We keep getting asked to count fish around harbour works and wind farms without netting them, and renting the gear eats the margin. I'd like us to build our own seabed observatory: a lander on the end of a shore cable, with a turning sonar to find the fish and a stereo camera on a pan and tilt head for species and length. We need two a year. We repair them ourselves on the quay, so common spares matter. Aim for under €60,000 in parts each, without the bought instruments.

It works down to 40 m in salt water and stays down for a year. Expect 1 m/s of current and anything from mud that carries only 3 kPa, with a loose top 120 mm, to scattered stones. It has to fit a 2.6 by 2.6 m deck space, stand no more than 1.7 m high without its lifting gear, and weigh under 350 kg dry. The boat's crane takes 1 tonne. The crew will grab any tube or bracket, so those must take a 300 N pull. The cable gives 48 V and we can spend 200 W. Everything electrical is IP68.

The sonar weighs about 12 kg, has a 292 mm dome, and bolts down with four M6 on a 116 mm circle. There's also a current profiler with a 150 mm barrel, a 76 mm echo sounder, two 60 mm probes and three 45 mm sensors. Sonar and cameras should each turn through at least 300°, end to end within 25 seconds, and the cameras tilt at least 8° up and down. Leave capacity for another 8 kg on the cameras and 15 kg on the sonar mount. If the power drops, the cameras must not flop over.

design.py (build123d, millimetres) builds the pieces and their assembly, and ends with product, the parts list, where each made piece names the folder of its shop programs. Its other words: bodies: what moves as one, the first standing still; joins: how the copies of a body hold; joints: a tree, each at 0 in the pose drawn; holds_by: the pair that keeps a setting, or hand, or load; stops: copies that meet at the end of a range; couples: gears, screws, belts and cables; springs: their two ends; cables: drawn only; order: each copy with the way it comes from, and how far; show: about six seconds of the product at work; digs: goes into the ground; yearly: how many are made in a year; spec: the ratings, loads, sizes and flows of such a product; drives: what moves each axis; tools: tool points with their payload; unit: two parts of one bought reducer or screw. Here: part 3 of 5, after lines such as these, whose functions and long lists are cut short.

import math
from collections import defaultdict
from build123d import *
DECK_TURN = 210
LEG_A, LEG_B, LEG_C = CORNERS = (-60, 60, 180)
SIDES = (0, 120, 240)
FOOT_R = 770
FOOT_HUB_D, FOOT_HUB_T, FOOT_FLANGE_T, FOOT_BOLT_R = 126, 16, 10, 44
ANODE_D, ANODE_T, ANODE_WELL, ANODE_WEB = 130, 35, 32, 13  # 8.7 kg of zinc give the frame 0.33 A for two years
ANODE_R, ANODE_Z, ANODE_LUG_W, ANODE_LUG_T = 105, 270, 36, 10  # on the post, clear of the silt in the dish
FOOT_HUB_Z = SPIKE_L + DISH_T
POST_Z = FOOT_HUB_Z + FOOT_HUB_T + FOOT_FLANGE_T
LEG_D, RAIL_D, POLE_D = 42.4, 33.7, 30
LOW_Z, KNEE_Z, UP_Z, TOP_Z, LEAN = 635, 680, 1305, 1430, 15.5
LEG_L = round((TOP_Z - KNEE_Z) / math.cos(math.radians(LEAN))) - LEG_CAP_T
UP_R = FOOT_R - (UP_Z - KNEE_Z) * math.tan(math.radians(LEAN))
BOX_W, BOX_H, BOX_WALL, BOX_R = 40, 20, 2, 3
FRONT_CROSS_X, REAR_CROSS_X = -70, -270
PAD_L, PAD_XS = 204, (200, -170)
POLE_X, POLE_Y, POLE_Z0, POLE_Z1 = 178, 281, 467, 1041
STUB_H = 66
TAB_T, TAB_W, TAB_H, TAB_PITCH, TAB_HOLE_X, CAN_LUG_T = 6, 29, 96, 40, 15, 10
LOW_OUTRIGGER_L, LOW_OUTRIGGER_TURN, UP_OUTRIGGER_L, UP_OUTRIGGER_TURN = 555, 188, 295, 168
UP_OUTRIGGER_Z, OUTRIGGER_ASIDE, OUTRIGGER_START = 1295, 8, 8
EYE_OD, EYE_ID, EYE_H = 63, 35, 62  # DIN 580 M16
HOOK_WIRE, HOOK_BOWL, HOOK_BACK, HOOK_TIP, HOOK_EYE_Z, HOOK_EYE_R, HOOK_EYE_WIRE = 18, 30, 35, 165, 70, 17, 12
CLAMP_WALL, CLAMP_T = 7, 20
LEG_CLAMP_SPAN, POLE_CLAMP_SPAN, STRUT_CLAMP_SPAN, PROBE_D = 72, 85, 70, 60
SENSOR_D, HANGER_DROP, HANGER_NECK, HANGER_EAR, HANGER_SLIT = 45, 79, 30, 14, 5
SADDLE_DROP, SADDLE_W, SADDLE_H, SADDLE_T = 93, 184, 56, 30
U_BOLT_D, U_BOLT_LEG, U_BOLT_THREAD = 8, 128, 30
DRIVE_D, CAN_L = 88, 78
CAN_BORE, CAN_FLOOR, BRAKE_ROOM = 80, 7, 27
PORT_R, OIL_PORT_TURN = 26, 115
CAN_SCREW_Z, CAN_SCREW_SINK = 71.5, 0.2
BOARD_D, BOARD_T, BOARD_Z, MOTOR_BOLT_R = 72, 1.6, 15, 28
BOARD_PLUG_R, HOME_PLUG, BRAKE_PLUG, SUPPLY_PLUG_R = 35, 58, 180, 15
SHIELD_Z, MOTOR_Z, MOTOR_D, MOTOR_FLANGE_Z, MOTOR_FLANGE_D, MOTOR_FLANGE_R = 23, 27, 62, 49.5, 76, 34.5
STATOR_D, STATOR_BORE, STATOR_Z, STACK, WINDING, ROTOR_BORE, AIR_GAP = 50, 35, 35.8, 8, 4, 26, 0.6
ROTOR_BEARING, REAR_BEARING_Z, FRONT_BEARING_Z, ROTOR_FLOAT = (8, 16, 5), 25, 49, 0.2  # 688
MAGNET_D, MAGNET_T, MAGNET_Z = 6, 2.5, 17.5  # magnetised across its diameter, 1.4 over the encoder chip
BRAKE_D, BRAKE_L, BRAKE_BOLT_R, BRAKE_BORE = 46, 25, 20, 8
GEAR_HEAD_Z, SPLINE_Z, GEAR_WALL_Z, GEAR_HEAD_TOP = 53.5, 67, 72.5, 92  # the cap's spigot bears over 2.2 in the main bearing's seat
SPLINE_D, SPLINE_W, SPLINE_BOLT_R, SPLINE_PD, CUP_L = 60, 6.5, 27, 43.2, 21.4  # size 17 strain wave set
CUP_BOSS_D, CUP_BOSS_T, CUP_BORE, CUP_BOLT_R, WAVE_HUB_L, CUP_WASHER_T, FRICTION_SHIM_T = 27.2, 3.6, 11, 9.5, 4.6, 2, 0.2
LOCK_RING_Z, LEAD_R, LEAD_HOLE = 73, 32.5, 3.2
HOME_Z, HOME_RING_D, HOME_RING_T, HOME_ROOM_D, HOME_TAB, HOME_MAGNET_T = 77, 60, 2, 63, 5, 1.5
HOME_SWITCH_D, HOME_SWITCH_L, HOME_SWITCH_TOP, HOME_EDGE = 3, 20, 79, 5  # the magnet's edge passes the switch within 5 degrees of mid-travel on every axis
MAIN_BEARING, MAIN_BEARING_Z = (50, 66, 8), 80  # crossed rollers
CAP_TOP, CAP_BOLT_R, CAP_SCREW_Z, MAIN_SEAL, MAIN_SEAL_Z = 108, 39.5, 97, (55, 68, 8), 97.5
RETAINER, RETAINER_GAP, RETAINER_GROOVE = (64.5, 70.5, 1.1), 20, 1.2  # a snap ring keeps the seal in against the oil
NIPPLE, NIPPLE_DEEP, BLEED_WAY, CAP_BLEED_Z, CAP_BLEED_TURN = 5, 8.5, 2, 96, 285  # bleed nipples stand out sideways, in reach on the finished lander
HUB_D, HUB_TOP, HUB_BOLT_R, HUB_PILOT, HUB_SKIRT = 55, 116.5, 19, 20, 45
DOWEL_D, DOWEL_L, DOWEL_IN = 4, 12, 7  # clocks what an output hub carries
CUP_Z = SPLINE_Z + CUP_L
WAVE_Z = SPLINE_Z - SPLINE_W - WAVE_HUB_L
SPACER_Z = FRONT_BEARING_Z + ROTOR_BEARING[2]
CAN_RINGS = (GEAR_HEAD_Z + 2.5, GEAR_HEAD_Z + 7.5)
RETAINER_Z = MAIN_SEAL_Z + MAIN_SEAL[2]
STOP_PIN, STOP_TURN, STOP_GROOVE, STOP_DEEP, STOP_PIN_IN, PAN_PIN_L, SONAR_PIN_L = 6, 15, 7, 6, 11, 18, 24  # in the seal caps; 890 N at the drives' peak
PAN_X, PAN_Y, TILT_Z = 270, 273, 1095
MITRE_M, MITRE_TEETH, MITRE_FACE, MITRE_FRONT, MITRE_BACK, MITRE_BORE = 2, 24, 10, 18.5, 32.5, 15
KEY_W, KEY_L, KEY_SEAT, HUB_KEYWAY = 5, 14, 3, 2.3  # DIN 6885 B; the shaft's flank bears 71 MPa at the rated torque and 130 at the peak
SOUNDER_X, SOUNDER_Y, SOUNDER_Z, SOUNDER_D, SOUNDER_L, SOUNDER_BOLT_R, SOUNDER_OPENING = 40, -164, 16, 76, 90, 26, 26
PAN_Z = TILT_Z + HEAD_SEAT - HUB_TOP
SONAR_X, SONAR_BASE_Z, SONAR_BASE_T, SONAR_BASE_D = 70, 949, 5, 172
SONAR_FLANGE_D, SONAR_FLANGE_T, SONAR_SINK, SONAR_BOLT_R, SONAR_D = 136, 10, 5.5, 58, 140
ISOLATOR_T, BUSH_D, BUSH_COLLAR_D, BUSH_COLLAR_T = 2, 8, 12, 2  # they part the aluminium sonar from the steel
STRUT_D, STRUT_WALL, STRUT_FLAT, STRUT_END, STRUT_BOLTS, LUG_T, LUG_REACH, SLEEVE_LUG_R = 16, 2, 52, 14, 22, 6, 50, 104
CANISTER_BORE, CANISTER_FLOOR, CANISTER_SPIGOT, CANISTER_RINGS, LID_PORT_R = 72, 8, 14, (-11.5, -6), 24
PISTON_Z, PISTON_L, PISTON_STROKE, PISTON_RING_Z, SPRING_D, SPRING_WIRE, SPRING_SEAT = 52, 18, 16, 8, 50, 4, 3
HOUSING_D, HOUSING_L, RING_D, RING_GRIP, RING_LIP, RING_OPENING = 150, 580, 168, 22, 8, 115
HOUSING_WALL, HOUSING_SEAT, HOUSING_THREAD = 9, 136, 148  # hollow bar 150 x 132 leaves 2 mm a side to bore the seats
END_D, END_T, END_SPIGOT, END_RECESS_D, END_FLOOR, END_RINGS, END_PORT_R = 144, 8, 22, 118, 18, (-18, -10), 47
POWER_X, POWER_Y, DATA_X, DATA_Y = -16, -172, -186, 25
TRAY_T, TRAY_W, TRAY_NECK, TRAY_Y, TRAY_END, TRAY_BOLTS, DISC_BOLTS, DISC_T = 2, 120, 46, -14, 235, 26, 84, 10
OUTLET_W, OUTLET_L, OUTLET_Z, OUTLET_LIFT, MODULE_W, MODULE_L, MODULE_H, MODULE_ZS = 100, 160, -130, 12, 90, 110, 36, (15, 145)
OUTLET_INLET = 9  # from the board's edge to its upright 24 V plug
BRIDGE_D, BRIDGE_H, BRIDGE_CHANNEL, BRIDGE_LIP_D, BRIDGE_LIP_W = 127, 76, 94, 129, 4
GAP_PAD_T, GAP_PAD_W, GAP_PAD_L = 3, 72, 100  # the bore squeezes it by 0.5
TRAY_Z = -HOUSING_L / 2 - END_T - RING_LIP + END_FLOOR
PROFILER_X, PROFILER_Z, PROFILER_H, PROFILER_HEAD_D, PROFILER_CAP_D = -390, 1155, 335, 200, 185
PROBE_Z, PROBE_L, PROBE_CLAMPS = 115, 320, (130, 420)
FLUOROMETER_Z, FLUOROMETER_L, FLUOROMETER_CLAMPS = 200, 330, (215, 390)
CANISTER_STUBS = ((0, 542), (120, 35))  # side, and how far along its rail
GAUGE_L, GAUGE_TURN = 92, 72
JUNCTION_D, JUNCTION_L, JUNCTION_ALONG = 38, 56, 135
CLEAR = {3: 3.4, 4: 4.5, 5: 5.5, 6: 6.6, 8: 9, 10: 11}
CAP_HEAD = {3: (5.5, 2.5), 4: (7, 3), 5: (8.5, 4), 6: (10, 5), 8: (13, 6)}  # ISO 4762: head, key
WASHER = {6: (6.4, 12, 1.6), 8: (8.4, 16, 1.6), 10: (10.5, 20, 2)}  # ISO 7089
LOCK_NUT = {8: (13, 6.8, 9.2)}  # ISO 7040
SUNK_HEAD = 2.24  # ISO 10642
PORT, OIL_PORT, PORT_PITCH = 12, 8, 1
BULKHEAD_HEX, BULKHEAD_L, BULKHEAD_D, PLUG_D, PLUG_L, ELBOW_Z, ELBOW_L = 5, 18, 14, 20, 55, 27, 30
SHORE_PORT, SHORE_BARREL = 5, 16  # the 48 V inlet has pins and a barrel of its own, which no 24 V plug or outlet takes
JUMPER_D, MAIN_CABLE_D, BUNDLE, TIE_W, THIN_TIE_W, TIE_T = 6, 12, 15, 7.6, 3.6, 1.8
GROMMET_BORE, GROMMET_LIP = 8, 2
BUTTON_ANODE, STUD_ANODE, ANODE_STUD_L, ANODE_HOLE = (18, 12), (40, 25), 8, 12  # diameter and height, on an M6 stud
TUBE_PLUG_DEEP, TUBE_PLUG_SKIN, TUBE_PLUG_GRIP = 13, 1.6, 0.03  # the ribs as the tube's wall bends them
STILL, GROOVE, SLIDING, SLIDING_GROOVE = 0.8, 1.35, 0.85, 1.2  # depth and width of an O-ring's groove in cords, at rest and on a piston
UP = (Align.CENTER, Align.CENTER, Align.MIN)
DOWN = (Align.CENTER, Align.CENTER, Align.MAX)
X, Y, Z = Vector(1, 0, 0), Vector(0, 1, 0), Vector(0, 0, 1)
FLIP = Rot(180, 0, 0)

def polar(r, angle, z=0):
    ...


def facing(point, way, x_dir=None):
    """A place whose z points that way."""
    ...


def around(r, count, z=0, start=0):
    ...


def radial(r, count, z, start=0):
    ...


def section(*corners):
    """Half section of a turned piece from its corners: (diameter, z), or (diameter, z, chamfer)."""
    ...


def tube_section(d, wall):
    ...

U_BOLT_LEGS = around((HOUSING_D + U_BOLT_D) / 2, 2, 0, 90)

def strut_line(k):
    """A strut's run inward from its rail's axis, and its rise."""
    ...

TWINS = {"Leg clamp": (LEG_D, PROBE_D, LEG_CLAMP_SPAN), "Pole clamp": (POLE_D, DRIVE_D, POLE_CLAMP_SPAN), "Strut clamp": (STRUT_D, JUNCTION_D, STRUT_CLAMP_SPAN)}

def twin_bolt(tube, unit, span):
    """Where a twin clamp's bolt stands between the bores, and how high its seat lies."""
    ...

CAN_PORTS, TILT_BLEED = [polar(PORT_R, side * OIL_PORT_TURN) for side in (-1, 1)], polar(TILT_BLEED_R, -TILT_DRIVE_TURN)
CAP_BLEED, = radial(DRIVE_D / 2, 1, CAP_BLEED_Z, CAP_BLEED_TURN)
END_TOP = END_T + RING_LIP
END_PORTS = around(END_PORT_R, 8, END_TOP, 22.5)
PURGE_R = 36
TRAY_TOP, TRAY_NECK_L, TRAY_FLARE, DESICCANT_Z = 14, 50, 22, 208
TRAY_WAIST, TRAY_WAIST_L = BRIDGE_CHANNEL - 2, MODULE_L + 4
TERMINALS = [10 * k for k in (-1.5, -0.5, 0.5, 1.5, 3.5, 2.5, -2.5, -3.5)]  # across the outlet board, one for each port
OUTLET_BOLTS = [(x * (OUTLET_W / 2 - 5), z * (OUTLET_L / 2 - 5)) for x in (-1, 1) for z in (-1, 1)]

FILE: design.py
MODULE_BOLTS = [(x * (MODULE_W / 2 - 8), z * (MODULE_L / 2 - 8)) for x in (-1, 1) for z in (-1, 1)]


def make_tray():
    low, neck = TRAY_Y - TRAY_T, TRAY_Z + TRAY_NECK_L
    with BuildPart() as tray:
        with BuildSketch(Plane.ZY):
            Polygon((TRAY_Z, low), (TRAY_END, low), (TRAY_END, TRAY_TOP), (TRAY_END - TRAY_T, TRAY_TOP), (TRAY_END - TRAY_T, TRAY_Y), (TRAY_Z + TRAY_T, TRAY_Y), (TRAY_Z + TRAY_T, TRAY_TOP), (TRAY_Z, TRAY_TOP), align=None)
            fillet(vertices().group_by(Axis.Y)[0], 2 * TRAY_T)
            fillet(vertices().filter_by(lambda v: abs(v.Y - TRAY_Y) < 0.01), TRAY_T)
        extrude(amount=TRAY_W / 2, both=True)
        with BuildSketch(Plane.XZ):  # the neck passes between the connectors' nuts
            Polygon((-TRAY_NECK / 2, TRAY_Z), (TRAY_NECK / 2, TRAY_Z), (TRAY_NECK / 2, neck), (TRAY_W / 2, neck + TRAY_FLARE), (TRAY_W / 2, TRAY_END), (-TRAY_W / 2, TRAY_END), (-TRAY_W / 2, neck + TRAY_FLARE), (-TRAY_NECK / 2, neck), align=None)
            with Locations(*[(side * TRAY_WAIST, MODULE_ZS[0]) for side in (-1, 1)]):  # the waist lies in the heat bridge
                Rectangle(TRAY_WAIST, TRAY_WAIST_L, mode=Mode.SUBTRACT)
        extrude(amount=30, both=True, mode=Mode.INTERSECT)
        with Locations(*around(TRAY_BOLTS / 2, 2, TRAY_Z), *around(DISC_BOLTS / 2, 2, TRAY_END)):
            Hole(CLEAR[5] / 2, 2 * TRAY_T)
        with Locations(*[facing((x, TRAY_Y, z), Y) for x, z in tray_holes()]):
            Hole(CLEAR[3] / 2, 2 * TRAY_T)
    return tray.part


def tray_holes():
    return [(x, OUTLET_Z + z) for x, z in OUTLET_BOLTS] + [(x, at + z) for at in MODULE_ZS for x, z in MODULE_BOLTS] + [(0, DESICCANT_Z)]


def make_heat_bridge():
    """Tray and module are screwed onto the floor of its channel with heat paste. Its cheeks carry the pads, between lips that keep them in place as the tube slides on."""
    half, land = MODULE_L / 2, MODULE_L / 2 - BRIDGE_LIP_W
    with BuildPart() as bridge:
        revolve(section((0, -half), (BRIDGE_LIP_D, -half, 1), (BRIDGE_LIP_D, -land), (BRIDGE_D, -land), (BRIDGE_D, land), (BRIDGE_LIP_D, land), (BRIDGE_LIP_D, half, 1), (0, half)), Axis.Z)
        Box(HOUSING_D, BRIDGE_H, MODULE_L, mode=Mode.INTERSECT)
        with Locations((0, TRAY_Y - TRAY_T, 0)):
            Box(BRIDGE_CHANNEL, BRIDGE_H, MODULE_L, align=(Align.CENTER, Align.MIN, Align.CENTER), mode=Mode.SUBTRACT)
        with Locations(*[facing((x, 0, z), Y) for x, z in MODULE_BOLTS]):
            Hole(CLEAR[3] / 2)
    return bridge.part


def make_gap_pad():
    outside, half, turn = BRIDGE_D + 2 * GAP_PAD_T, GAP_PAD_L / 2, math.degrees(2 * GAP_PAD_W / BRIDGE_D)
    with BuildPart() as pad:
        revolve(Rot(0, 0, -turn / 2) * section((BRIDGE_D, -half), (outside, -half), (outside, half), (BRIDGE_D, half)), Axis.Z, turn)
    return pad.part


def make_centring_disc():
    with BuildPart() as disc:
        with BuildSketch():
            Circle(HOUSING_D / 2 - HOUSING_WALL - 2)  # passes the raw bore at its narrowest
            Circle(30, mode=Mode.SUBTRACT)
            with PolarLocations(DISC_BOLTS / 2, 2):
                Circle(5 / 2, mode=Mode.SUBTRACT)
        extrude(amount=DISC_T)
    return disc.part


def make_outlet_board():
    with BuildPart() as board:
        Box(OUTLET_W, OUTLET_L, BOARD_T, align=UP)
        with Locations(*OUTLET_BOLTS):
            Hole(3.2 / 2)
    return board.part


def make_power_converter():
    with BuildPart() as module:
        Box(MODULE_W, MODULE_L, MODULE_H, align=UP)
        chamfer(module.edges().group_by(Axis.Z)[-1], 2)
        with Locations(*MODULE_BOLTS):
            Hole(3 / 2, 8)
    return module.part


def make_finned_module():
    with BuildPart() as module:
        Box(MODULE_W, MODULE_L, MODULE_H, align=UP)
        with Locations((0, 0, MODULE_H)):
            with GridLocations(9, 0, 9, 1):
                Box(5, MODULE_L, 12, align=DOWN, mode=Mode.SUBTRACT)
        with Locations(*MODULE_BOLTS):
            Hole(3 / 2, 8)
    return module.part


def make_port_module():
    with BuildPart() as module:
        Box(MODULE_W, MODULE_L, MODULE_H, align=UP)
        fillet(module.edges().filter_by(Axis.Y).group_by(Axis.Z)[-1], 3)
        with Locations((0, 0, MODULE_H)):
            with GridLocations(16, 70, 5, 2):  # RJ45 sockets
                Box(12, 10, 12, align=DOWN, mode=Mode.SUBTRACT)
        with Locations(*MODULE_BOLTS):
            Hole(3 / 2, 8)
    return module.part


def make_desiccant(d, high):
    with BuildPart() as cartridge:
        revolve(section((0, 8), (3, 8), (3, 0), (d, 0, 1), (d, high, 3), (0, high)), Axis.Z)
    return cartridge.part


# ---------------------------------------------------------------- bought instruments; most have their connector's port at z = 0

def instrument(*corners):
    with BuildPart() as unit:
        revolve(section((0, 12), (PORT, 12), (PORT, 0), *corners), Axis.Z)
    return unit.part


def make_probe_body():
    return instrument((PROBE_D, 0, 3), (PROBE_D, PROBE_L, 1), (0, PROBE_L))


GUARD_W, GUARD_L, OXYGEN_D, OXYGEN_Z = 44, 165, 46, 385


def make_probe_guard():
    """Perforated channel over the conductivity cell, on the side away from the leg."""
    with BuildPart() as guard:
        with BuildSketch(Plane.XY.offset(PROBE_L - 60)):
            with Locations((-PROBE_D / 2 + 2, 0)):
                RectangleRounded(GUARD_W, GUARD_W, 4)
                RectangleRounded(GUARD_W - 4, GUARD_W - 4, 2, mode=Mode.SUBTRACT)
        extrude(amount=GUARD_L)
        Cylinder(PROBE_D / 2, PROBE_L, align=UP, mode=Mode.SUBTRACT)
        with Locations((0, 0, PROBE_CLAMPS[1] - PROBE_Z)):  # lets the clamp through
            Box(PROBE_D + 2 * CLAMP_WALL + 2, PROBE_D, CLAMP_T + 2, mode=Mode.SUBTRACT)
        with Locations(*[facing((-PROBE_D / 2 - 7, 0, PROBE_L + along), Y) for along in (-42, 12, 48, 84)]):
            Hole(5.5)
    return guard.part


def make_oxygen_sensor():
    with BuildPart() as sensor:
        with Locations((12, 0, PROBE_L)):
            Cylinder(14, 95, align=UP)
        with Locations(facing((15, 0, OXYGEN_Z - 10), Y)):
            Cylinder(OXYGEN_D / 2 - 3, 64)
        fillet(sensor.faces().filter_by(Axis.Y).edges(), 14)
    return sensor.part


def make_fluorometer():
    return instrument((PROBE_D, 0, 2), (PROBE_D, FLUOROMETER_L, 2), (44, FLUOROMETER_L), (44, FLUOROMETER_L - 3), (0, FLUOROMETER_L - 3))


LIGHT_SENSOR_L, TURBIDITY_L, HYDROPHONE_L = 190, 215, 340


def make_light_sensor():
    return instrument((SENSOR_D, 0, 3), (SENSOR_D, 30), (41, 32), (41, 44), (SENSOR_D, 46), (SENSOR_D, LIGHT_SENSOR_L - 16, 2), (26, LIGHT_SENSOR_L - 16), (26, LIGHT_SENSOR_L, 4), (0, LIGHT_SENSOR_L))


def make_turbidity_sensor():
    return instrument((SENSOR_D, 0, 2), (SENSOR_D, 105), (84, 105, 4), (84, TURBIDITY_L, 6), (60, TURBIDITY_L), (60, TURBIDITY_L - 3), (0, TURBIDITY_L - 3))


def make_hydrophone():
    return instrument((SENSOR_D, 0, 2), (SENSOR_D, 75), (34, 85), (34, 250), (26, 256), (26, 300), (32, 304), (32, HYDROPHONE_L, 6), (0, HYDROPHONE_L))


def make_cable_junction():
    return instrument((JUNCTION_D, 0, 2), (JUNCTION_D, JUNCTION_L, 2), (PORT, JUNCTION_L), (PORT, JUNCTION_L - 12), (0, JUNCTION_L - 12))


def make_echo_sounder():
    with BuildPart() as unit:
        revolve(section((0, 12), (PORT, 12), (PORT, 0), (SOUNDER_D, 0, 2), (SOUNDER_D, 38), (SOUNDER_D - 6, 40), (SOUNDER_D - 6, 46), (SOUNDER_D, 48), (SOUNDER_D, SOUNDER_L, 6), (0, SOUNDER_L)), Axis.Z)
        with PolarLocations(SOUNDER_BOLT_R, 3):
            Hole(5 / 2, 14)
    return unit.part


GAUGE_PORT = facing((DRIVE_D / 2 - 2, 0, GAUGE_L / 2), X, Z)


def make_tide_gauge():
    with BuildPart() as unit:
        revolve(section((0, 3), (20, 3), (20, 0), (DRIVE_D, 0, 2), (DRIVE_D, GAUGE_L, 4), (0, GAUGE_L)), Axis.Z)
        with Locations(GAUGE_PORT):
            Cylinder(12, 5, align=UP, mode=Mode.SUBTRACT)
            Hole(PORT / 2, 12)
    return unit.part


COMPASS_D, COMPASS_FOOT, COMPASS_L = 58, 16, 56


def make_heading_sensor():
    with BuildPart() as unit:
        with BuildSketch():
            SlotOverall(COMPASS_D - 2, 16)
        extrude(amount=COMPASS_FOOT)
        revolve(section((0, COMPASS_FOOT), (COMPASS_D, COMPASS_FOOT, 2), (COMPASS_D, COMPASS_L, 3), (PORT, COMPASS_L), (PORT, COMPASS_L - 12), (0, COMPASS_L - 12)), Axis.Z)
        with PolarLocations(TAB_PITCH / 2, 2):
            Hole(6 / 2, 14)
    return unit.part


PROFILER_FLANGE, PROFILER_HEAD, BEAM = 261, 277, 20


def make_profiler_housing():
    with BuildPart() as housing:
        revolve(section((0, 26), (PROFILER_CAP_D - 10, 26), (PROFILER_CAP_D - 10, 36), (HOUSING_D, 50), (HOUSING_D, PROFILER_FLANGE - 40), (PROFILER_HEAD_D - 30, PROFILER_FLANGE), (PROFILER_HEAD_D - 2, PROFILER_FLANGE, 2),
                        (PROFILER_HEAD_D - 2, PROFILER_HEAD), (0, PROFILER_HEAD)), Axis.Z)
        with Locations(*around(PROFILER_HEAD_D / 2 - 9, 6, PROFILER_FLANGE, 15)):  # the head's nuts
            Cylinder(6, 7, align=DOWN)
    return housing.part


def make_profiler_end_cap():
    return instrument((PROFILER_CAP_D, 0, 3), (PROFILER_CAP_D, 26, 1), (0, 26))


BEAMS = [Rot(0, 0, 90 * k) * Pos(56, 0, PROFILER_H - 17) * Rot(0, BEAM, 0) for k in range(4)]


def make_profiler_head():
    with BuildPart() as head:
        with Locations((0, 0, PROFILER_HEAD)):
            Cylinder(PROFILER_HEAD_D / 2, PROFILER_H - PROFILER_HEAD, align=UP)
        with Locations(*BEAMS):
            Box(200, 220, 60, align=UP, mode=Mode.SUBTRACT)
    return head.part


def make_profiler_transducer():
    with BuildPart() as disc:
        revolve(section((0, 0), (72, 0), (72, 3, 1), (0, 3)), Axis.Z)
    return disc.part


# ---------------------------------------------------------------- standard parts

def make_cap_screw(d, length):
    head, key = CAP_HEAD[d]
    with BuildPart() as screw:
        revolve(section((0, -length), (d, -length, 0.36), (d, 0), (head, 0), (head, d, d / 10), (0, d)), Axis.Z)
        with BuildSketch(Plane.XY.offset(d)):
            RegularPolygon(key / 2, 6, major_radius=False)
        extrude(amount=-0.55 * d, mode=Mode.SUBTRACT)
    return screw.part


def make_sunk_screw(d, length):
    with BuildPart() as screw:
        revolve(section((0, -length), (d, -length, 0.3), (d, -(SUNK_HEAD - 1) * d / 2), (SUNK_HEAD * d, 0), (0, 0)), Axis.Z)
        with BuildSketch():
            RegularPolygon(d / 3, 6, major_radius=False)
        extrude(amount=-0.44 * d, mode=Mode.SUBTRACT)
    return screw.part


def make_set_screw(d, length):
    with BuildPart() as screw:
        revolve(section((0, -length), (d, -length, 0.12 * d), (d, 0), (0, 0)), Axis.Z)
        with BuildSketch():
            RegularPolygon(d / 4, 6, major_radius=False)
        extrude(amount=-2 * d / 3, mode=Mode.SUBTRACT)
    return screw.part


def make_dowel(d, length):
    with BuildPart() as pin:
        revolve(section((0, 0), (d, 0, d / 12), (d, length, d / 12), (0, length)), Axis.Z)
    return pin.part


def make_hex_bolt(length):
    with BuildPart() as bolt:
        with BuildSketch():
            RegularPolygon(8, 6, major_radius=False)
        extrude(amount=6.4)
        revolve(section((0, -length), (10, -length, 0.6), (10, 0), (0, 0)), Axis.Z)
    return bolt.part


def make_lock_nut(d):
    flats, high, top = LOCK_NUT[d]
    with BuildPart() as nut:
        with BuildSketch():
            RegularPolygon(flats / 2, 6, major_radius=False)
        extrude(amount=high)
        revolve(section((0, high), (0.94 * flats, high), (0.8 * flats, top), (0, top)), Axis.Z)
        Hole(d / 2)
    return nut.part


def make_ring(bore, outside, wide):
    with BuildPart() as ring:
        extrude(tube_section(outside, (outside - bore) / 2), wide, dir=Z)
    return ring.part


def make_seal_retainer():
    bore, outside, thick = RETAINER
    with BuildPart() as ring:
        revolve(section((bore, 0), (outside, 0), (outside, thick), (bore, thick)), Axis.Z, 360 - RETAINER_GAP)
    return ring.part


def make_inner_ring(bore, outside, wide):
    return make_ring(bore, bore + 0.325 * (outside - bore), wide)


def make_outer_ring(bore, outside, wide):
    """With the rolling elements and their shields."""
    inner, race = bore + 0.325 * (outside - bore) + 0.2, outside - 0.3 * (outside - bore)
    with BuildPart() as ring:
        revolve(section((inner, 0.3), (race, 0.3), (race, 0), (outside, 0, 0.2), (outside, wide, 0.2), (race, wide), (race, wide - 0.3), (inner, wide - 0.3)), Axis.Z)
    return ring.part


def make_o_ring(bore, cord):
    with BuildPart() as ring:
        Torus((bore + cord) / 2, cord / 2)
    return ring.part


def make_shaft_seal(bore, outside, wide):
    """The sprung lip faces the oil, at z = 0; a second lip keeps the silt from it."""
    room = outside - bore
    with BuildPart() as seal:
        revolve(section((outside, 0, 0.4), (outside, wide, 0.4), (bore, wide), (bore + 0.2 * room, 0.7 * wide), (bore, 0.3 * wide), (bore + 0.24 * room, 0.05 * wide),
                        (bore + 0.42 * room, 0.15 * wide), (bore + 0.36 * room, 0.72 * wide), (bore + 0.72 * room, 0.72 * wide), (bore + 0.74 * room, 0)), Axis.Z)
    return seal.part


def make_key(wide, length):
    with BuildPart() as key:
        with BuildSketch():
            SlotOverall(length, wide)
        extrude(amount=wide)
    return key.part


def make_square_key():
    with BuildPart() as key:
        Box(KEY_L, KEY_W, KEY_W, align=UP)
    return key.part


def make_bush():
    """From under its collar."""
    with BuildPart() as bush:
        revolve(section((6.2, -SONAR_FLANGE_T), (BUSH_D, -SONAR_FLANGE_T), (BUSH_D, 0), (BUSH_COLLAR_D, 0), (BUSH_COLLAR_D, BUSH_COLLAR_T), (6.2, BUSH_COLLAR_T)), Axis.Z)
    return bush.part


def make_standoff(length, male):
    with BuildPart() as standoff:
        with BuildSketch():
            RegularPolygon(5.5 / 2, 6, major_radius=False)
        extrude(amount=length)
        if male:
            Cylinder(3 / 2, 6, align=DOWN)
        with Locations((0, 0, length)):
            Hole(3 / 2, 6 if male else length)
    return standoff.part


def make_slug(d, length):
    with BuildPart() as slug:
        Cylinder(d / 2, length, align=UP)
    return slug.part


def make_grommet(hole, bore, panel):
    d, low = hole + 2 * GROMMET_LIP, -panel - GROMMET_LIP
    with BuildPart() as grommet:
        revolve(section((bore, low, 0.4), (d, low, 0.8), (d, -panel), (hole, -panel), (hole, 0), (d, 0), (d, GROMMET_LIP, 0.8), (bore, GROMMET_LIP, 0.4)), Axis.Z)
    return grommet.part


def make_tube_plug(head, wide, high=None):
    """For a box tube, or a round one; the tube ends at z = 0, and the ribs grip its wall."""
    ribs = [(BOX_WALL - TUBE_PLUG_GRIP, -TUBE_PLUG_DEEP * (k + 1) / 4.6, 0.9) for k in range(4)]
    sleeve = BOX_WALL + 1.2
    with BuildPart() as plug:
        for inset, z, length in ((0, 0, head), (sleeve, -TUBE_PLUG_DEEP, TUBE_PLUG_DEEP), *ribs, (sleeve + TUBE_PLUG_SKIN, 0, -TUBE_PLUG_DEEP)):
            with BuildSketch(Plane.XY.offset(z)):
                if high:
                    RectangleRounded(wide - 2 * inset, high - 2 * inset, max(4 - inset, 0.5))
                else:
                    Circle(wide / 2 - inset)
            extrude(amount=length, mode=Mode.ADD if length > 0 else Mode.SUBTRACT)
        fillet(plug.faces().sort_by(Axis.Z)[-1].edges(), 0.4 * head)
    return plug.part


def make_eye_bolt():
    wire = (EYE_OD - EYE_ID) / 2
    with BuildPart() as bolt:
        revolve(section((0, -27), (16, -27, 1.2), (16, 0), (35, 0), (35, 5.4), (8, 12), (0, 12)), Axis.Z)
        with Locations(Location((0, 0, EYE_H - EYE_OD / 2), (90, 0, 0))):
            Torus(EYE_OD / 2 - wire / 2, wire / 2)
    return bolt.part


def make_sling_hook():
    """About the middle of its bowl; z points to its eye, x to its back."""
    back, tip = (Vector(polar(HOOK_BOWL, angle).X, 0, polar(HOOK_BOWL, angle).Y) for angle in (HOOK_BACK, HOOK_TIP))
    with BuildPart() as hook:
        with BuildLine(Plane.XZ):
            CenterArc((0, 0), HOOK_BOWL, HOOK_TIP, 360 + HOOK_BACK - HOOK_TIP)
        with BuildSketch(Plane(tip, z_dir=tip.cross(Y))):
            Circle(HOOK_WIRE / 2)
        sweep()
        with Locations(facing(tip, Y.cross(tip))):
            Cone(HOOK_WIRE / 2, 4, 10, align=UP)
        with Locations(facing(back, back.cross(Y))):
            Cone(HOOK_WIRE / 2, HOOK_EYE_WIRE / 2 - 0.5, HOOK_BOWL / math.tan(math.radians(HOOK_BACK)), align=UP)
        with Locations(Location((0, 0, HOOK_EYE_Z), (90, 0, 0))):
            Torus(HOOK_EYE_R, HOOK_EYE_WIRE / 2)
    return hook.part


def make_hook_latch():
    """Shut, from under the hook's eye to its tip."""
    root, tip = Vector(-8, HOOK_EYE_Z - HOOK_EYE_R), polar(HOOK_BOWL - 6, HOOK_TIP - 21)
    with BuildPart() as latch:
        with BuildSketch(Plane.XZ):
            SlotCenterPoint((root + tip) / 2, tip, 5)
            with Locations((0, HOOK_EYE_Z)):
                Circle(HOOK_EYE_R + HOOK_EYE_WIRE / 2, mode=Mode.SUBTRACT)
        extrude(amount=4, both=True)
    return latch.part


def make_anode():
    with BuildPart() as anode:
        revolve(section((CLEAR[10], 0), (ANODE_D, 0), (ANODE_D - 10, ANODE_T, 3), (ANODE_WELL, ANODE_T), (ANODE_WELL, ANODE_WEB), (CLEAR[10], ANODE_WEB)), Axis.Z)
    return anode.part


def make_stud_anode(d, high):
    with BuildPart() as anode:
        revolve(section((0, -ANODE_STUD_L), (6, -ANODE_STUD_L, 0.5), (6, 0), (d, 0), (d, high, 1.5), (0, high)), Axis.Z)
    return anode.part


def make_bulkhead(stem, barrel=BULKHEAD_D, flats=16):
    """Wet-mateable bulkhead connector; its face O-ring lies under the hexagon."""
    with BuildPart() as socket:
        with BuildSketch():
            RegularPolygon(flats / 2, 6, major_radius=False)
        extrude(amount=BULKHEAD_HEX)
        revolve(section((0, -stem), (PORT, -stem, 0.6), (PORT, 0), (barrel, 0), (barrel, BULKHEAD_L, 0.6), (0, BULKHEAD_L)), Axis.Z)
    return socket.part


def make_bulkhead_nut():
    with BuildPart() as nut:
        Cylinder(10, 2.5, align=UP)  # captive plastic, steel and lock washers
        with BuildSketch():
            RegularPolygon(8, 6, major_radius=False)
        extrude(amount=7.5)
        Hole(PORT / 2)
    return nut.part


def plug_section(*corners, barrel=BULKHEAD_D):
    return section((0, BULKHEAD_L), (barrel, BULKHEAD_L), (barrel, BULKHEAD_HEX + 2), (barrel + PLUG_D - BULKHEAD_D, BULKHEAD_HEX + 2, 1), *corners)


def make_plug(tails=1):
    neck = 4 + tails * JUMPER_D
    with BuildPart() as plug:
        revolve(plug_section((PLUG_D, PLUG_L - 10, 1), (neck + 1.5, PLUG_L - 10), (neck, PLUG_L), (0, PLUG_L)), Axis.Z)
    return plug.part


def make_angle_plug():
    with BuildPart() as plug:
        revolve(plug_section((PLUG_D, ELBOW_Z + 7, 3), (0, ELBOW_Z + 7)), Axis.Z)
        with Locations(facing((0, 0, ELBOW_Z), X)):
            Cone(6.5, 5, ELBOW_L, align=UP)
    return plug.part


TERMINATION_L = 95


def make_termination():
    with BuildPart() as boot:
        revolve(plug_section((PLUG_D, 24), (26, 27), (26, 62), (15, TERMINATION_L), (0, TERMINATION_L)), Axis.Z)
    return boot.part


def make_shore_plug():
    with BuildPart() as boot:
        revolve(plug_section((SHORE_BARREL + PLUG_D - BULKHEAD_D, 62), (15, TERMINATION_L), (0, TERMINATION_L), barrel=SHORE_BARREL), Axis.Z)
    return boot.part


NIPPLE_NOSE, NIPPLE_HEX_Z, NIPPLE_L = 3, 10, 20

def make_bleed_nipple():
    """From its tip, which shuts the way at the floor of its hole; half a turn opens it."""
    with BuildPart() as nipple:
        with BuildSketch(Plane.XY.offset(NIPPLE_HEX_Z)):
            RegularPolygon(7 / 2, 6, major_radius=False)
        extrude(amount=4)
        revolve(section((0, 0), (3.8, 0, 0.5), (3.8, NIPPLE_NOSE), (NIPPLE, NIPPLE_NOSE), (NIPPLE, NIPPLE_HEX_Z), (4, NIPPLE_HEX_Z), (4, NIPPLE_L - 4), (5.5, NIPPLE_L - 3), (4, NIPPLE_L), (0, NIPPLE_L)), Axis.Z)
    return nipple.part


def make_port_plug(length):
    with BuildPart() as plug:
        revolve(section((0, -length), (OIL_PORT, -length, 0.6), (OIL_PORT, 0), (12, 0), (12, 3, 0.5), (0, 3)), Axis.Z)
        with BuildSketch(Plane.XY.offset(3)):
            RegularPolygon(2, 6, major_radius=False)
        extrude(amount=-3.5, mode=Mode.SUBTRACT)
    return plug.part


def make_fill_valve():
    with BuildPart() as valve:
        with BuildSketch():
            RegularPolygon(6, 6, major_radius=False)
        extrude(amount=4)
        revolve(section((3, -6), (OIL_PORT, -6, 0.6), (OIL_PORT, 0), (10, 0), (10, 11, 1), (0, 11), (0, 7), (3, 7)), Axis.Z)
    return valve.part


def make_inlet_filter():
    wall = CANISTER_FLOOR - SPRING_SEAT
    with BuildPart() as cup:
        with BuildSketch():
            RegularPolygon(8, 6, major_radius=False)
        extrude(amount=4)
        revolve(section((0, -wall), (PORT, -wall, 0.6), (PORT, 0), (14, 0), (12, 16, 1), (0, 16)), Axis.Z)
        with Locations((0, 0, -wall)):
            Hole(4, wall + 14)
    return cup.part


BANJO_Z, BANJO_L = 7, 26


def make_banjo():
    with BuildPart() as banjo:
        revolve(section((0, -6), (OIL_PORT, -6, 0.6), (OIL_PORT, 0), (13, 0), (13, 2 * BANJO_Z, 1), (0, 2 * BANJO_Z)), Axis.Z)
        with Locations(facing((0, 0, BANJO_Z), X)):
            Cylinder(4, BANJO_L, align=UP)
            with Locations((0, 0, BANJO_L - 2)):  # sleeve of the coupling
                Cylinder(5.5, 13, align=DOWN)
            Cylinder(1.5, BANJO_L, align=UP, mode=Mode.SUBTRACT)
        with Locations((0, 0, BANJO_Z + 2)):
            Cylinder(2, BANJO_Z + 8, align=DOWN, mode=Mode.SUBTRACT)
    return banjo.part


def make_cable_tie(tube, sides=(1,), wide=TIE_W):
    """Drawn round a tube and the bundles beside it."""
    r, bundle = tube / 2, BUNDLE / 2
    lean = math.degrees(math.acos((r - bundle) / (r + bundle)))
    with BuildPart() as tie:
        for more, mode in ((TIE_T, Mode.ADD), (0, Mode.SUBTRACT)):
            with BuildSketch():
                Circle(r + more)
                for side in sides:
                    centre = Vector(side * (r + bundle), 0)
                    big, small = ([polar(side * (radius + more), way * lean) for way in (1, -1)] for radius in (r, bundle))
                    Polygon(big[1], centre + small[1], centre + small[0], big[0], align=None)
                    with Locations(centre):
                        Circle(bundle + more)
            extrude(amount=wide / 2, both=True, mode=mode)
        with Locations((r + BUNDLE + TIE_T / 2, 0, 0)):
            Box(7, 10, wide + 3, align=(Align.MIN, Align.CENTER, Align.CENTER))
    return tie.part


def make_bar_tie(w, h, wide=TIE_W):
    """Round a box tube, and the bundle beside it."""
    with BuildPart() as tie:
        with BuildSketch():
            Polygon(*[(x, side * y) for side in (-1, 1) for x, y in ((-w / 2, h / 2), (w / 2, h / 2), (w / 2 + BUNDLE, BUNDLE / 2 - 1))[::-side]], align=None)
            loop = face()
            offset(amount=TIE_T)
            add(loop, mode=Mode.SUBTRACT)
        extrude(amount=wide / 2, both=True)
        with Locations((w / 2 + BUNDLE + TIE_T / 2, 0, 0)):
            Box(7, 10, wide + 3, align=(Align.MIN, Align.CENTER, Align.CENTER))
    return tie.part


# ---------------------------------------------------------------- where the copies go, and in which order

PLACES, BODIES, JOINS, CABLES = defaultdict(list), defaultdict(list), [], []
BODIES["frame"] = []
HERE = Location()
WIRE, BLACK, BLUE, HOSE = "grey plastic", "black rubber", "#1458c8 plastic", "#55585c plastic"


def spot(at, point=(0, 0, 0)):
    return [round(v, 3) for v in (at * Pos(point)).position]


def heading(at, way):
    return [round(v, 6) for v in ((at * Pos(way)).position - at.position).normalized()]


def join(kind, first, *others):
    JOINS.extend([first, other, kind] for other in others)


def rounded(points, reach=150):
    """(corner, point, direction) along a line whose corners are rounded by parabolas."""
    marks = []
    for k in range(1, len(points) - 1):
        back, on = (points[k + side] - points[k] for side in (-1, 1))
        back, on = (leg if whole else leg * min(0.5, reach / leg.length) for leg, whole in ((back, k == 1), (on, k == len(points) - 2)))
        for t in (0, 0.5, 1):
            point = points[k] + back * (1 - t) ** 2 + on * t ** 2
            if not marks or (point - marks[-1][1]).length > 0.5:
                marks.append((k, point, on * t - back * (1 - t)))
    return marks


class Stage:
    """A group that is built up step by step, in coordinates of its own."""

    def __init__(self, name, at, body="frame"):
        self.name, self.at, self.body, self.steps = name, at, body, []

    def copy(self, piece, place=HERE, body=None):
        PLACES[piece].append(self.at * place)
        BODIES[body or self.body].append(name := f"{piece}-{len(PLACES[piece])}")
        return name

    def move(self, way, travel, at=HERE):
        """From that way by so much; a list of moves is a path."""
        if isinstance(way, list):
            return {"path": [spot(Location((0, 0, 0), (self.at * at).orientation), leg) for leg in way]}
        return {"from": heading(self.at * at, way), "travel": travel}

    def step(self, names, way, travel, at=HERE):
        self.steps.append({"put": names, **(self.move(way, travel, at) if self.steps else {})})
        return names

    def put(self, piece, place=HERE, way=Z, travel=60, body=None):
        """One copy, which comes from that way in its own coordinates."""
        return self.step([self.copy(piece, place, body)], way, travel, place)[0]

    def each(self, piece, places, way=Z, travel=40, body=None):
        """Several copies; those that come from one way share a step."""
        ways = defaultdict(list)
        for place in places:
            ways[tuple(round(v, 3) + 0 for v in heading(place, way))].append((self.copy(piece, place, body), place))
        return [name for some in ways.values() for name in self.step([n for n, _ in some], way, travel, some[0][1])]

    def unit(self, parts, way=Z, travel=60):
        """The parts of one bought unit: (piece, place) or (piece, place, body)."""
        return self.step([self.copy(*part) for part in parts], way, travel)

    def aside(self, name, place=HERE, body=None):
        return Stage(f"{self.name} {name}", self.at * place, body or self.body)

    def take(self, group, way=Z, travel=100):
        self.steps += [{"group": group.name, "steps": group.steps}, {"put": ["@" + group.name], **self.move(way, travel)}]

    def o_rings(self, piece, starts, cord=2, way=Z, travel=40, at=HERE, body=None):
        return self.each(piece, [at * Pos(0, 0, z + GROOVE * cord / 2) for z in starts], way, travel, body)

    def screws(self, d, length, seats):
        """Screws with a washer under the head."""
        self.each(f"Washer M{d}", seats)
        self.each(f"Screw M{d}x{length}", [seat * Pos(0, 0, WASHER[d][2]) for seat in seats], Z, length + 5)

    def nut(self, d, place, travel=20):
        self.put(f"Washer M{d}", place, travel=travel)
        self.put(f"Lock nut M{d}", place * Pos(0, 0, WASHER[d][2]), travel=travel)

    def socket(self, place, plug="Plug", wall=0):
        """A bulkhead connector with its plug; gives the lead's end as (body, place), with z along the lead. The shore plug goes on later."""
        shore = plug == "Shore plug"
        self.put("Shore inlet" if shore else "Long bulkhead" if wall else "Bulkhead", place, travel=35 if wall else 12)
        if wall:
            self.put("Bulkhead nut", place * Pos(0, 0, -wall) * FLIP, travel=15)
        if not shore:
            self.put(plug, place, travel=15)
        end = facing((ELBOW_L, 0, ELBOW_Z), X) if plug == "Angle plug" else Pos(0, 0, TERMINATION_L if shore or plug == "Cable termination" else PLUG_L)
        return self.body, self.at * place * end

    def nipple(self, place):
        self.put("Bleed nipple", place * Pos(0, 0, -NIPPLE_DEEP), travel=12)

    def banjo(self, place):
        self.put("Hose banjo", place, travel=10)
        return self.body, self.at * place * facing((BANJO_L, 0, BANJO_Z), X)

    def end(self, point, way):
        """Where a lead leaves a terminal."""
        return self.body, self.at * facing(point, way)

    def run(self, d, finish, first, last, *corners, riding=1, straight=None):
        """A cable from one end to the other, rounded over its corners; so many of the last corners ride with the last end."""
        out = lambda end: (end[1] * Pos(0, 0, straight or min(5 * d, (first[1].position - last[1].position).length / 3))).position
        points = [first[1].position, out(first), *[(self.at * Pos(corner)).position for corner in corners], out(last), last[1].position]
        marks = [[last[0] if k >= len(points) - 2 - riding else first[0], spot(HERE, point), heading(HERE, way)] for k, point, way in rounded(points)]
        CABLES.append({"d": d, "finish": finish, "through": marks})


DECK = Rot(0, 0, DECK_TURN)
lander = Stage("lander", DECK)
ENDS = {}


def on_rail(side, along, z=LOW_Z, radius=FOOT_R):
    """A place on a rail's axis: x points out, y along the rail."""
    return Rot(0, 0, side) * Pos(radius / 2, along, z)


def on_leg(corner, along=0):
    """A place on a leaning leg's axis: x points out, z up the leg."""
    return Rot(0, 0, corner) * Pos(FOOT_R, 0, KNEE_Z) * Rot(0, -LEAN, 0) * Pos(0, 0, along)


def strut_foot(k):
    """On the rail's axis under strut k: x runs up the strut, z along the rail."""
    run, rise = strut_line(k)
    return on_rail(SIDES[k], -SONAR_X * math.sin(math.radians(SIDES[k]))) * facing((0, 0, 0), Y, (-run, 0, rise))


def outrigger_seat(leg, turn, z, radius):
    """The place of an outrigger that points from leg B to this angle, that leg's axis, and the end of the rail that it meets there."""
    out = polar(1, turn).cross(Vector(heading(leg, Z))).normalized()
    return facing(leg.position + out * OUTRIGGER_ASIDE, out, polar(1, turn)), leg, on_rail(120, -radius * math.sin(math.radians(60)), z, radius)


LOW_OUTRIGGER_SEAT = outrigger_seat(Pos(polar(FOOT_R, LEG_B, LOW_Z)), LOW_OUTRIGGER_TURN, LOW_Z, FOOT_R)
UP_OUTRIGGER_SEAT = outrigger_seat(on_leg(LEG_B, (UP_OUTRIGGER_Z - KNEE_Z) / math.cos(math.radians(LEAN))), UP_OUTRIGGER_TURN, UP_Z, UP_R)
LOW_OUTRIGGER, UP_OUTRIGGER = LOW_OUTRIGGER_SEAT[0], UP_OUTRIGGER_SEAT[0]
TAB_Z = PAN_Z + 2 + TAB_H / 2
PROFILER_BAR = facing((PROFILER_X - SADDLE_DROP - BOX_H / 2, 0, UP_Z + (RAIL_D + BOX_W) / 2), X, Z)
PADS = [Pos(x, POWER_Y, LOW_Z + BOX_H) for x in PAD_XS]


def sleeved(member, place):
    join("weld", member, *lander.each("Crush sleeve", [place * leg * Pos(0, 0, -BOX_H / 2) for leg in U_BOLT_LEGS], Z, 25))
    return member


def plug_ends(piece, tube, *ends):
    join("press", tube, *lander.each(piece, ends, Z, TUBE_PLUG_DEEP + 3))


def weld_frame():
    rails = {side: lander.put("Lower rail", on_rail(side, 0), X, 80) for side in SIDES[1:]}
    rear = lander.put("Rear cross member", Pos(REAR_CROSS_X, 0, LOW_Z), X, 700)
    front = lander.put("Front cross member", Pos(FRONT_CROSS_X, 0, LOW_Z), X, 500)
    short = lander.put("Short bearer", Pos((FRONT_CROSS_X + REAR_CROSS_X) / 2, POWER_Y, LOW_Z))
    bearers = lander.each("Bearer", [Pos(0, y, LOW_Z) for y in (POWER_Y, POLE_Y)])
    rails[0] = lander.put("Lower rail", on_rail(0, 0), X, 80)
    for member, x in ((rear, REAR_CROSS_X), (front, FRONT_CROSS_X)):
        join("weld", sleeved(member, Pos(x, DATA_Y, LOW_Z)), rails[120], rails[240])
    for bearer in bearers:
        join("weld", bearer, front, rails[0])
    join("weld", short, rear, front)
    for pad, below in zip(PADS, (bearers[0], short)):
        join("weld", sleeved(lander.put("Saddle bar", pad), pad), below)
    posts = {}
    for corner in CORNERS:
        foot = Pos(polar(FOOT_R, corner, POST_Z)) * Rot(0, 0, corner)
        posts[corner] = lander.put("Post", foot, X, 80)
        join("weld", posts[corner], rails[(corner - 60) % 360], rails[(corner + 60) % 360], lander.put("Foot flange", foot * Pos(0, 0, -FOOT_FLANGE_T), -Z))
        join("weld", posts[corner], lander.put("Anode lug", foot * Pos(0, 0, ANODE_Z - ANODE_LUG_T - POST_Z), -X))
    legs = {LEG_C: lander.put("Leg", on_leg(LEG_C))}
    tier = lander.aside("upper tier")
    upper = {side: tier.put("Upper rail", on_rail(side, 0, UP_Z, UP_R), X, 80) for side in SIDES}
    for side in SIDES:
        join("weld", upper[side], upper[(side + 120) % 360])
    lander.take(tier, X, 100)
    legs |= {corner: lander.put("Leg", on_leg(corner), X + Z * 0.2, 80) for corner in (LEG_A, LEG_B)}
    for corner, leg in legs.items():
        join("weld", leg, posts[corner], upper[(corner - 60) % 360], upper[(corner + 60) % 360], lander.put("Leg cap", on_leg(corner, LEG_L)))
    join("weld", sleeved(lander.put("Saddle bar", PROFILER_BAR, X), PROFILER_BAR), upper[120], upper[240])
    pole = lander.put("Pole", Pos(POLE_X, POLE_Y, POLE_Z0), -Z, 450)
    join("weld", pole, bearers[1])
    for side, along in CANISTER_STUBS:
        join("weld", lander.put("Stub", on_rail(side, along)), rails[side])
    for k, side in enumerate(SIDES):
        join("weld", lander.put("Rail lug", strut_foot(k) * Pos(0, 0, -LUG_T / 2), X), rails[side])
    join("weld", lander.put("Lower outrigger", LOW_OUTRIGGER, X), posts[LEG_B], rails[120])
    join("weld", lander.put("Upper outrigger", UP_OUTRIGGER, X), legs[LEG_B], upper[120])
    for way in (X, -X):
        join("weld", lander.put("Pole tab", facing(Vector(POLE_X, POLE_Y, TAB_Z) + way * POLE_D / 2, way.cross(Z), way) * Pos(0, 0, -TAB_T / 2), X), pole)
    return rails, upper, legs, pole


def plug_frame():
    """After pickling and passivating."""
    for k, bar in enumerate([*PADS, PROFILER_BAR]):
        plug_ends("Box plug", f"Saddle bar-{k + 1}", *[bar * facing(way * PAD_L / 2, way, X) for way in (Y, -Y)])
    for tube, bar, length in (("Lower outrigger-1", LOW_OUTRIGGER, LOW_OUTRIGGER_L), ("Upper outrigger-1", UP_OUTRIGGER, UP_OUTRIGGER_L)):
        plug_ends("Box plug", tube, bar * facing(X * length, X, Y))
    for k, stub in enumerate(CANISTER_STUBS):
        plug_ends("Round plug", f"Stub-{k + 1}", on_rail(*stub, LOW_Z + STUB_H))
    plug_ends("Round plug", POLE, Pos(POLE_X, POLE_Y, POLE_Z1))


def bolt_down(seats):
    for seat in seats:
        lander.put("Washer M10", seat, Z, 260)
        lander.put("Bolt M10x25", seat * Pos(0, 0, WASHER[10][2]), Z, 260)


def fit_feet():
    for k, corner in enumerate(CORNERS):
        at = Pos(polar(FOOT_R, corner)) * Rot(0, 0, corner)
        foot = lander.aside(f"foot {k + 1}", at)
        join("weld", foot.put("Dish"), foot.put("Spike", HERE, -Z), foot.put("Foot hub", Pos(0, 0, FOOT_HUB_Z), Z, 250))
        lander.take(foot, -Z, 250)
        bolt_down([at * seat for seat in around(FOOT_BOLT_R, 4, POST_Z, 45)])
        lander.put("Anode", at * Pos(-ANODE_R, 0, ANODE_Z), Z, 120)
        bolt_down([at * Pos(-ANODE_R, 0, ANODE_Z + ANODE_WEB)])


def dowel(stage, holder, place, body=None):
    join("press", holder, stage.put(f"Dowel pin {DOWEL_D}x{DOWEL_L}", place * Pos(HUB_BOLT_R, 0, -DOWEL_IN), Z, 15, body))


def build_drive(stage, output, rotor, stop_pin=None):
    """One sealed drive; the tilt drive is the one with no stop pin. Gives its motor's two parts, its reducer's input and output, and the pin."""
    tilt = not stop_pin
    longer, turn = (BRAKE_ROOM, Rot(0, 0, -180 / MITRE_TEETH)) if tilt else (0, HERE)
    head = stage.put("Gear head")
    switch = Pos(LEAD_R, 0, HOME_SWITCH_TOP - HOME_SWITCH_L)
    join("glue", stage.put("Home switch", switch, -Z, 30), head)
    hub = stage.aside("hub", turn, output)
    dowel(hub, hub.put("Output hub"), Pos(0, 0, HUB_TOP))
    hub.unit([("Main bearing inner ring", Pos(0, 0, MAIN_BEARING_Z)), ("Main bearing outer ring", Pos(0, 0, MAIN_BEARING_Z), stage.body)], -Z, 30)
    hub.put("Bearing spacer", Pos(0, 0, HOME_Z + HOME_RING_T), -Z, 20)
    ring = hub.aside("home ring", Pos(0, 0, HOME_Z))
    join("glue", ring.put("Home ring"), ring.put("Home magnet", Rot(0, 0, HOME_EDGE), Z, 10))
    hub.take(ring, -Z, 20)
    hub.put("Lock ring", HERE, -Z, 20)
    stage.take(hub, Z, 40)
    stage.put("O-ring 67x1.5", Pos(0, 0, GEAR_HEAD_TOP - 0.6), Z, 30)
    cap = stage.put("Tilt adapter" if tilt else "Seal cap", HERE, Z, 30)
    stage.each("Screw M3x12", around(CAP_BOLT_R, 6, CAP_SCREW_Z))
    pin = None
    if not tilt:
        join("press", cap, stage.put("Main seal", Pos(0, 0, MAIN_SEAL_Z), Z, 30))
        stage.put("Seal retainer", Pos(0, 0, RETAINER_Z), Z, 20)
        stage.nipple(CAP_BLEED)
        join("press", cap, pin := stage.put(f"Dowel pin {STOP_PIN}x{stop_pin}", Pos(polar(CAP_BOLT_R, STOP_TURN, CAP_TOP - STOP_PIN_IN)), Z, 20))
    stage.put("Friction shim", turn * Pos(0, 0, CUP_Z), -Z, 50, output)
    cup = stage.put("Flexspline", turn * Pos(0, 0, SPLINE_Z), -Z, 50, output)
    stage.put("Cup washer", turn * Pos(0, 0, CUP_Z - CUP_BOSS_T), -Z, 50, output)
    stage.each("Reducer screw M3x12", [turn * seat * FLIP for seat in around(CUP_BOLT_R, 6, CUP_Z - CUP_BOSS_T - CUP_WASHER_T)], Z, 50, output)
    stage.put("Circular spline", Pos(0, 0, SPLINE_Z), -Z, 30)
    stage.each("Reducer screw M3x12", [seat * FLIP for seat in around(SPLINE_BOLT_R, 12, SPLINE_Z - SPLINE_W, 15)])

    motor = stage.aside("motor")
    housing = motor.put("Motor housing")
    stack, *_ = motor.unit([("Stator", Pos(0, 0, STATOR_Z)), ("Stator winding", Pos(0, 0, STATOR_Z + STACK)), ("Stator winding", Pos(0, 0, STATOR_Z) * FLIP)], -Z, 40)
    join("glue", stack, housing)
    join("glue", housing, *motor.each("Lead sleeve", [facing((STATOR_D / 2 + 0.2, 0, STATOR_Z - 2.5), X), Pos(LEAD_R + 1, 0, GEAR_HEAD_Z - 6.5)], Z, 10))
    spindle = motor.aside("rotor", HERE, rotor)
    shaft = spindle.put("Tilt rotor shaft" if tilt else "Rotor shaft")
    magnets = spindle.put("Motor rotor", Pos(0, 0, STATOR_Z - 2), -Z, 70)
    join("glue", shaft, magnets, spindle.put("Encoder magnet", Pos(0, 0, MAGNET_Z - longer), -Z, 10))
    for z, way in ((FRONT_BEARING_Z, Z), (REAR_BEARING_Z, -Z)):
        inner, _ = spindle.unit([("Rotor bearing inner ring", Pos(0, 0, z)), ("Rotor bearing outer ring", Pos(0, 0, z), stage.body)], way, 50)
        join("press", inner, shaft)
    motor.take(spindle, -Z, 60)
    motor.put("End shield", HERE, -Z, 50)
    motor.each("Screw M3x10", [seat * FLIP for seat in around(MOTOR_BOLT_R, 3, SHIELD_Z, 30)])
    motor.put("Wave spacer", Pos(0, 0, SPACER_Z), Z, 30, rotor)
    wave = motor.put("Wave generator", Pos(0, 0, SPLINE_Z), Z, 30, rotor)
    motor.put("Large washer", Pos(0, 0, SPLINE_Z), Z, 10, rotor)
    motor.put("Screw M4x8", Pos(0, 0, SPLINE_Z + 1), Z, 15, rotor)
    motor.each("Set screw M3x5", [Rot(0, 0, angle) * facing((ROTOR_BEARING[0] / 2 - flat + 5, 0, WAVE_Z + WAVE_HUB_L / 2), X) for angle, flat in ((0, 0.5), (90, 0))], Z, 40, rotor)
    if tilt:
        motor.put("Key 2x2x8", facing((BRAKE_BORE / 2 - 1.2, 0, SHIELD_Z - 4), X, Z), Z, 40, rotor)
        motor.unit([("Brake", Pos(0, 0, SHIELD_Z)), ("Brake disc", Pos(0, 0, SHIELD_Z), rotor)], -Z, 45)
        motor.each("Screw M3x30", [seat * FLIP for seat in around(BRAKE_BOLT_R, 3, SHIELD_Z - BRAKE_L, 90)])
    stage.take(motor, -Z, 40)
    stage.each("Screw M3x10", [seat * FLIP for seat in around(MOTOR_FLANGE_R, 4, MOTOR_FLANGE_Z, 45)], Z, 80)
    board = BOARD_Z - longer
    stage.each("Long standoff" if tilt else "Standoff", [seat * FLIP for seat in around(MOTOR_BOLT_R, 3, SHIELD_Z, 90)])
    stage.put("Driver board", Pos(0, 0, board - BOARD_T), -Z, 20)
    stage.each("Screw M3x6", [seat * FLIP for seat in around(MOTOR_BOLT_R, 3, board - BOARD_T, 90)])
    stage.o_rings("O-ring 76x2", CAN_RINGS, way=-Z, travel=90)
    floor = CAN_FLOOR - longer
    for k, colour in enumerate(("green", "white", "black", "red")):  # the connector's four leads go once round the floor, so that the can comes off far enough to unplug them
        aside = 1.2 * (k - 1.5)
        loop = [polar(r + aside, angle, floor + high) for r, angle, high in ((22, 40, 4), (21, 80, 3), (21, 120, 3), (21, 160, 3), (21, 200, 3), (21, 240, 3), (22, 280, 3), (25.5, 318, 2.5))]
        stage.run(1, f"{colour} plastic", stage.end((PORT_R + aside, 0, floor), Z), stage.end((SUPPLY_PLUG_R, aside, board - BOARD_T - 1), X), *loop, straight=5)
    plug = lambda angle, aside=0: stage.end(polar(BOARD_PLUG_R, angle, board) + Y * aside, Z)
    for y, colour in ((-1.3, "red"), (0, "yellow"), (1.3, "black")):  # the three phases
        stage.run(1, f"{colour} plastic", plug(0, y), stage.end((STATOR_D / 2 - 1.6, y, STATOR_Z - 2.5), X), (38.5, y, 23.5), (38.5, y, STATOR_Z - 2.5))
    stage.run(2, WIRE, plug(HOME_PLUG), stage.end(switch.position, -Z), polar(38, HOME_PLUG / 2, 28), (LEAD_R + 1.5, 0, 39))
    if tilt:
        stage.run(2, "blue plastic", plug(BRAKE_PLUG), stage.end(polar(BRAKE_D / 2, BRAKE_PLUG, SHIELD_Z - BRAKE_L / 2), polar(1, BRAKE_PLUG)))
    return [stack, magnets], [wave, cup], pin


def close_drive(stage, piece, plug, plug_turn, *fittings):
    """Slides the can over a drive. An oil port's fitting is a piece, or the angle of a hose. Gives the ends of its lead and its hoses."""
    cup, longer = stage.aside("can"), BRAKE_ROOM if piece == "Tilt can" else 0
    shell = cup.put(piece)
    if piece == "Pan can":
        join("weld", shell, cup.put("Can lug", facing((POLE_X + POLE_D / 2 - PAN_X, CAN_LUG_T / 2, TAB_Z - PAN_Z), -Y, X), -X))
    floor = lambda port, turn: Pos(port - Z * longer) * Rot(0, 0, turn) * FLIP
    ends = [cup.socket(floor(X * PORT_R, plug_turn), plug)]
    for port, fitting in zip([TILT_BLEED] if longer else CAN_PORTS, fittings):
        if isinstance(fitting, str):
            cup.put(fitting, floor(port, 0))
        else:
            ends.append(cup.banjo(floor(port, fitting)))
    stage.take(cup, -Z, 110)
    stage.each("Sunk screw M3x8", radial(DRIVE_D / 2 - CAN_SCREW_SINK, 6, CAN_SCREW_Z, 30), Z, 12)
    return ends


def build_housing(name, x, y, z, modules, plugs):
    """An electronics housing; its z points forward and its y up. Gives its tube, and the ends of its front and rear leads."""
    stage = lander.aside(name, facing((x, y, z), X, Y))
    front, rear = Pos(0, 0, HOUSING_L / 2), Pos(0, 0, -HOUSING_L / 2) * Rot(0, 180, 0)
    stage.put("Rear end cap", rear)
    ends = [stage.socket(rear * port, plugs.get(k, "Plug"), END_FLOOR) for k, port in enumerate(END_PORTS)]
    stage.o_rings("O-ring 131x3", END_RINGS, 3, -Z, at=rear)
    stage.put("Tray")
    stage.each("Screw M5x12", around(TRAY_BOLTS / 2, 2, TRAY_Z + TRAY_T), Z, 15)
    stage.put("Centring disc", Pos(0, 0, TRAY_END))
    stage.each("Screw M5x12", [seat * FLIP for seat in around(DISC_BOLTS / 2, 2, TRAY_END - TRAY_T)], Z, 15)
    top = lambda x, z, lift=0: facing((x, TRAY_Y + lift, z), Y, -X)
    under = lambda x, z: facing((x, TRAY_Y - TRAY_T, z), -Y, X)
    stage.each("Board standoff", [top(x, OUTLET_Z + z) for x, z in OUTLET_BOLTS])
    for piece, at in zip(modules, MODULE_ZS):
        stage.put(piece, top(0, at))
    bridge = stage.aside("heat bridge", Pos(0, 0, MODULE_ZS[0]))
    join("glue", bridge.put("Heat bridge"), *bridge.each("Gap pad", [HERE, Rot(0, 0, 180)], X, 15))
    stage.take(bridge, -Y, 80)
    stage.each("Screw M3x30", [facing((x, -BRIDGE_H / 2, MODULE_ZS[0] + z), -Y, X) for x, z in MODULE_BOLTS])
    stage.each("Screw M3x6", [under(x, z) for x, z in tray_holes()[:-1] if abs(z - MODULE_ZS[0]) > MODULE_L / 2])
    stage.put("Desiccant", under(0, DESICCANT_Z))
    stage.put("Screw M3x6", top(0, DESICCANT_Z))
    stage.put("Outlet board", top(0, OUTLET_Z, OUTLET_LIFT) * Rot(0, 0, 180))
    stage.each("Screw M3x6", [top(x, OUTLET_Z + z, OUTLET_LIFT + BOARD_T) for x, z in OUTLET_BOLTS])
    level, stem = TRAY_Y + OUTLET_LIFT + BOARD_T + 5, HOUSING_L / 2 + END_TOP - END_FLOOR - 10
    for k, (port, terminal) in enumerate(zip(END_PORTS, TERMINALS)):
        x, y = -port.position.X, port.position.Y
        past_neck = [(math.copysign(33, x), -24, 24 - stem)] if y < -30 else []
        if plugs.get(k) == "Shore plug":  # the shore's supply runs beside the board to the converter
            last, past_neck = stage.end((MODULE_W / 2 - 11, 14, MODULE_ZS[0] - MODULE_L / 2), -Z), [(44, -34, 22 - stem), (54, level, 50 - stem), (56, 12, OUTLET_Z + 30)]
        else:
            last = stage.end((terminal, level, OUTLET_Z - OUTLET_L / 2), -Z)
        stage.run(3, WIRE, stage.end((x, y, -stem), Z), last, *past_neck)
    inlet = OUTLET_Z + OUTLET_L / 2 - OUTLET_INLET
    stage.run(4, WIRE, stage.end((0, level, inlet), Y), stage.end((4 - MODULE_W / 2, TRAY_Y + MODULE_H, MODULE_ZS[0] - 30), Y), (-4, 52, inlet + 6), straight=22)
    stage.run(4, WIRE, stage.end((20, level, MODULE_ZS[0] + MODULE_L / 2), Z), stage.end((20, level, MODULE_ZS[1] - MODULE_L / 2), -Z))
    loop = [polar(r, angle, TRAY_END + DISC_T + 14) for r, angle in ((50, 45), (52, 0), (52, -45), (52, -90), (50, -130), (34, -160))]  # lets the front cap come off
    stage.run(4, WIRE, stage.end((0, 16, MODULE_ZS[1] + MODULE_L / 2), Z), stage.end((0, 0, stem), -Z), (-2, 23, TRAY_END + DISC_T + 14), *loop)
    tube = stage.put("Housing tube", HERE, Z, HOUSING_L)
    stage.put("Locking ring", rear, Z, 130)
    if plugs.get(SHORE_PORT):
        stage.put(plugs[SHORE_PORT], rear * END_PORTS[SHORE_PORT], travel=15)
    lid = stage.aside("front cap", front)
    lid.put("Front end cap")
    link = lid.socket(Pos(0, 0, END_TOP), "Plug", END_FLOOR)
    lid.put("Purge plug", Pos(0, PURGE_R, END_TOP))
    lid.o_rings("O-ring 131x3", END_RINGS, 3, -Z)
    stage.take(lid, Z, 60)
    stage.put("Locking ring", front, Z, 100)
    return stage, tube, link, ends


def strap(place, held):
    """A U-bolt over a round unit, through its saddle and the bar under it."""
    join("clamp", lander.put("U-bolt", place, Y, U_BOLT_LEG + 130), held)
    for side in (-1, 1):
        lander.nut(8, place * facing((side * (HOUSING_D + U_BOLT_D) / 2, -SADDLE_DROP - BOX_H, 0), -Y), 120)


def twin(piece, places, tube, put_unit):
    """Twin clamps that hold a unit beside a tube; put_unit brings the unit and gives its name."""
    bolt, high = twin_bolt(*TWINS[piece])
    halves = [lander.put(piece + " back", at * FLIP, Y, 45) for at in places]
    held = put_unit()
    halves += [lander.put(piece, at, [(0, 46, 0), (120, 0, 0)] if piece == "Pole clamp" else Y, 90) for at in places]
    lander.each(f"Screw M6x{10 * int(2 * high / 10)}", [at * facing((bolt, high, 0), Y) for at in places], Z, 55)
    if piece != "Strut clamp":  # one pinned clamp keeps the unit from turning about its tube
        lander.put("Set screw M6x16", places[0] * facing((0, high, 0), Y), Z, 20)
    for half in halves:
        join("clamp", half, tube, held)
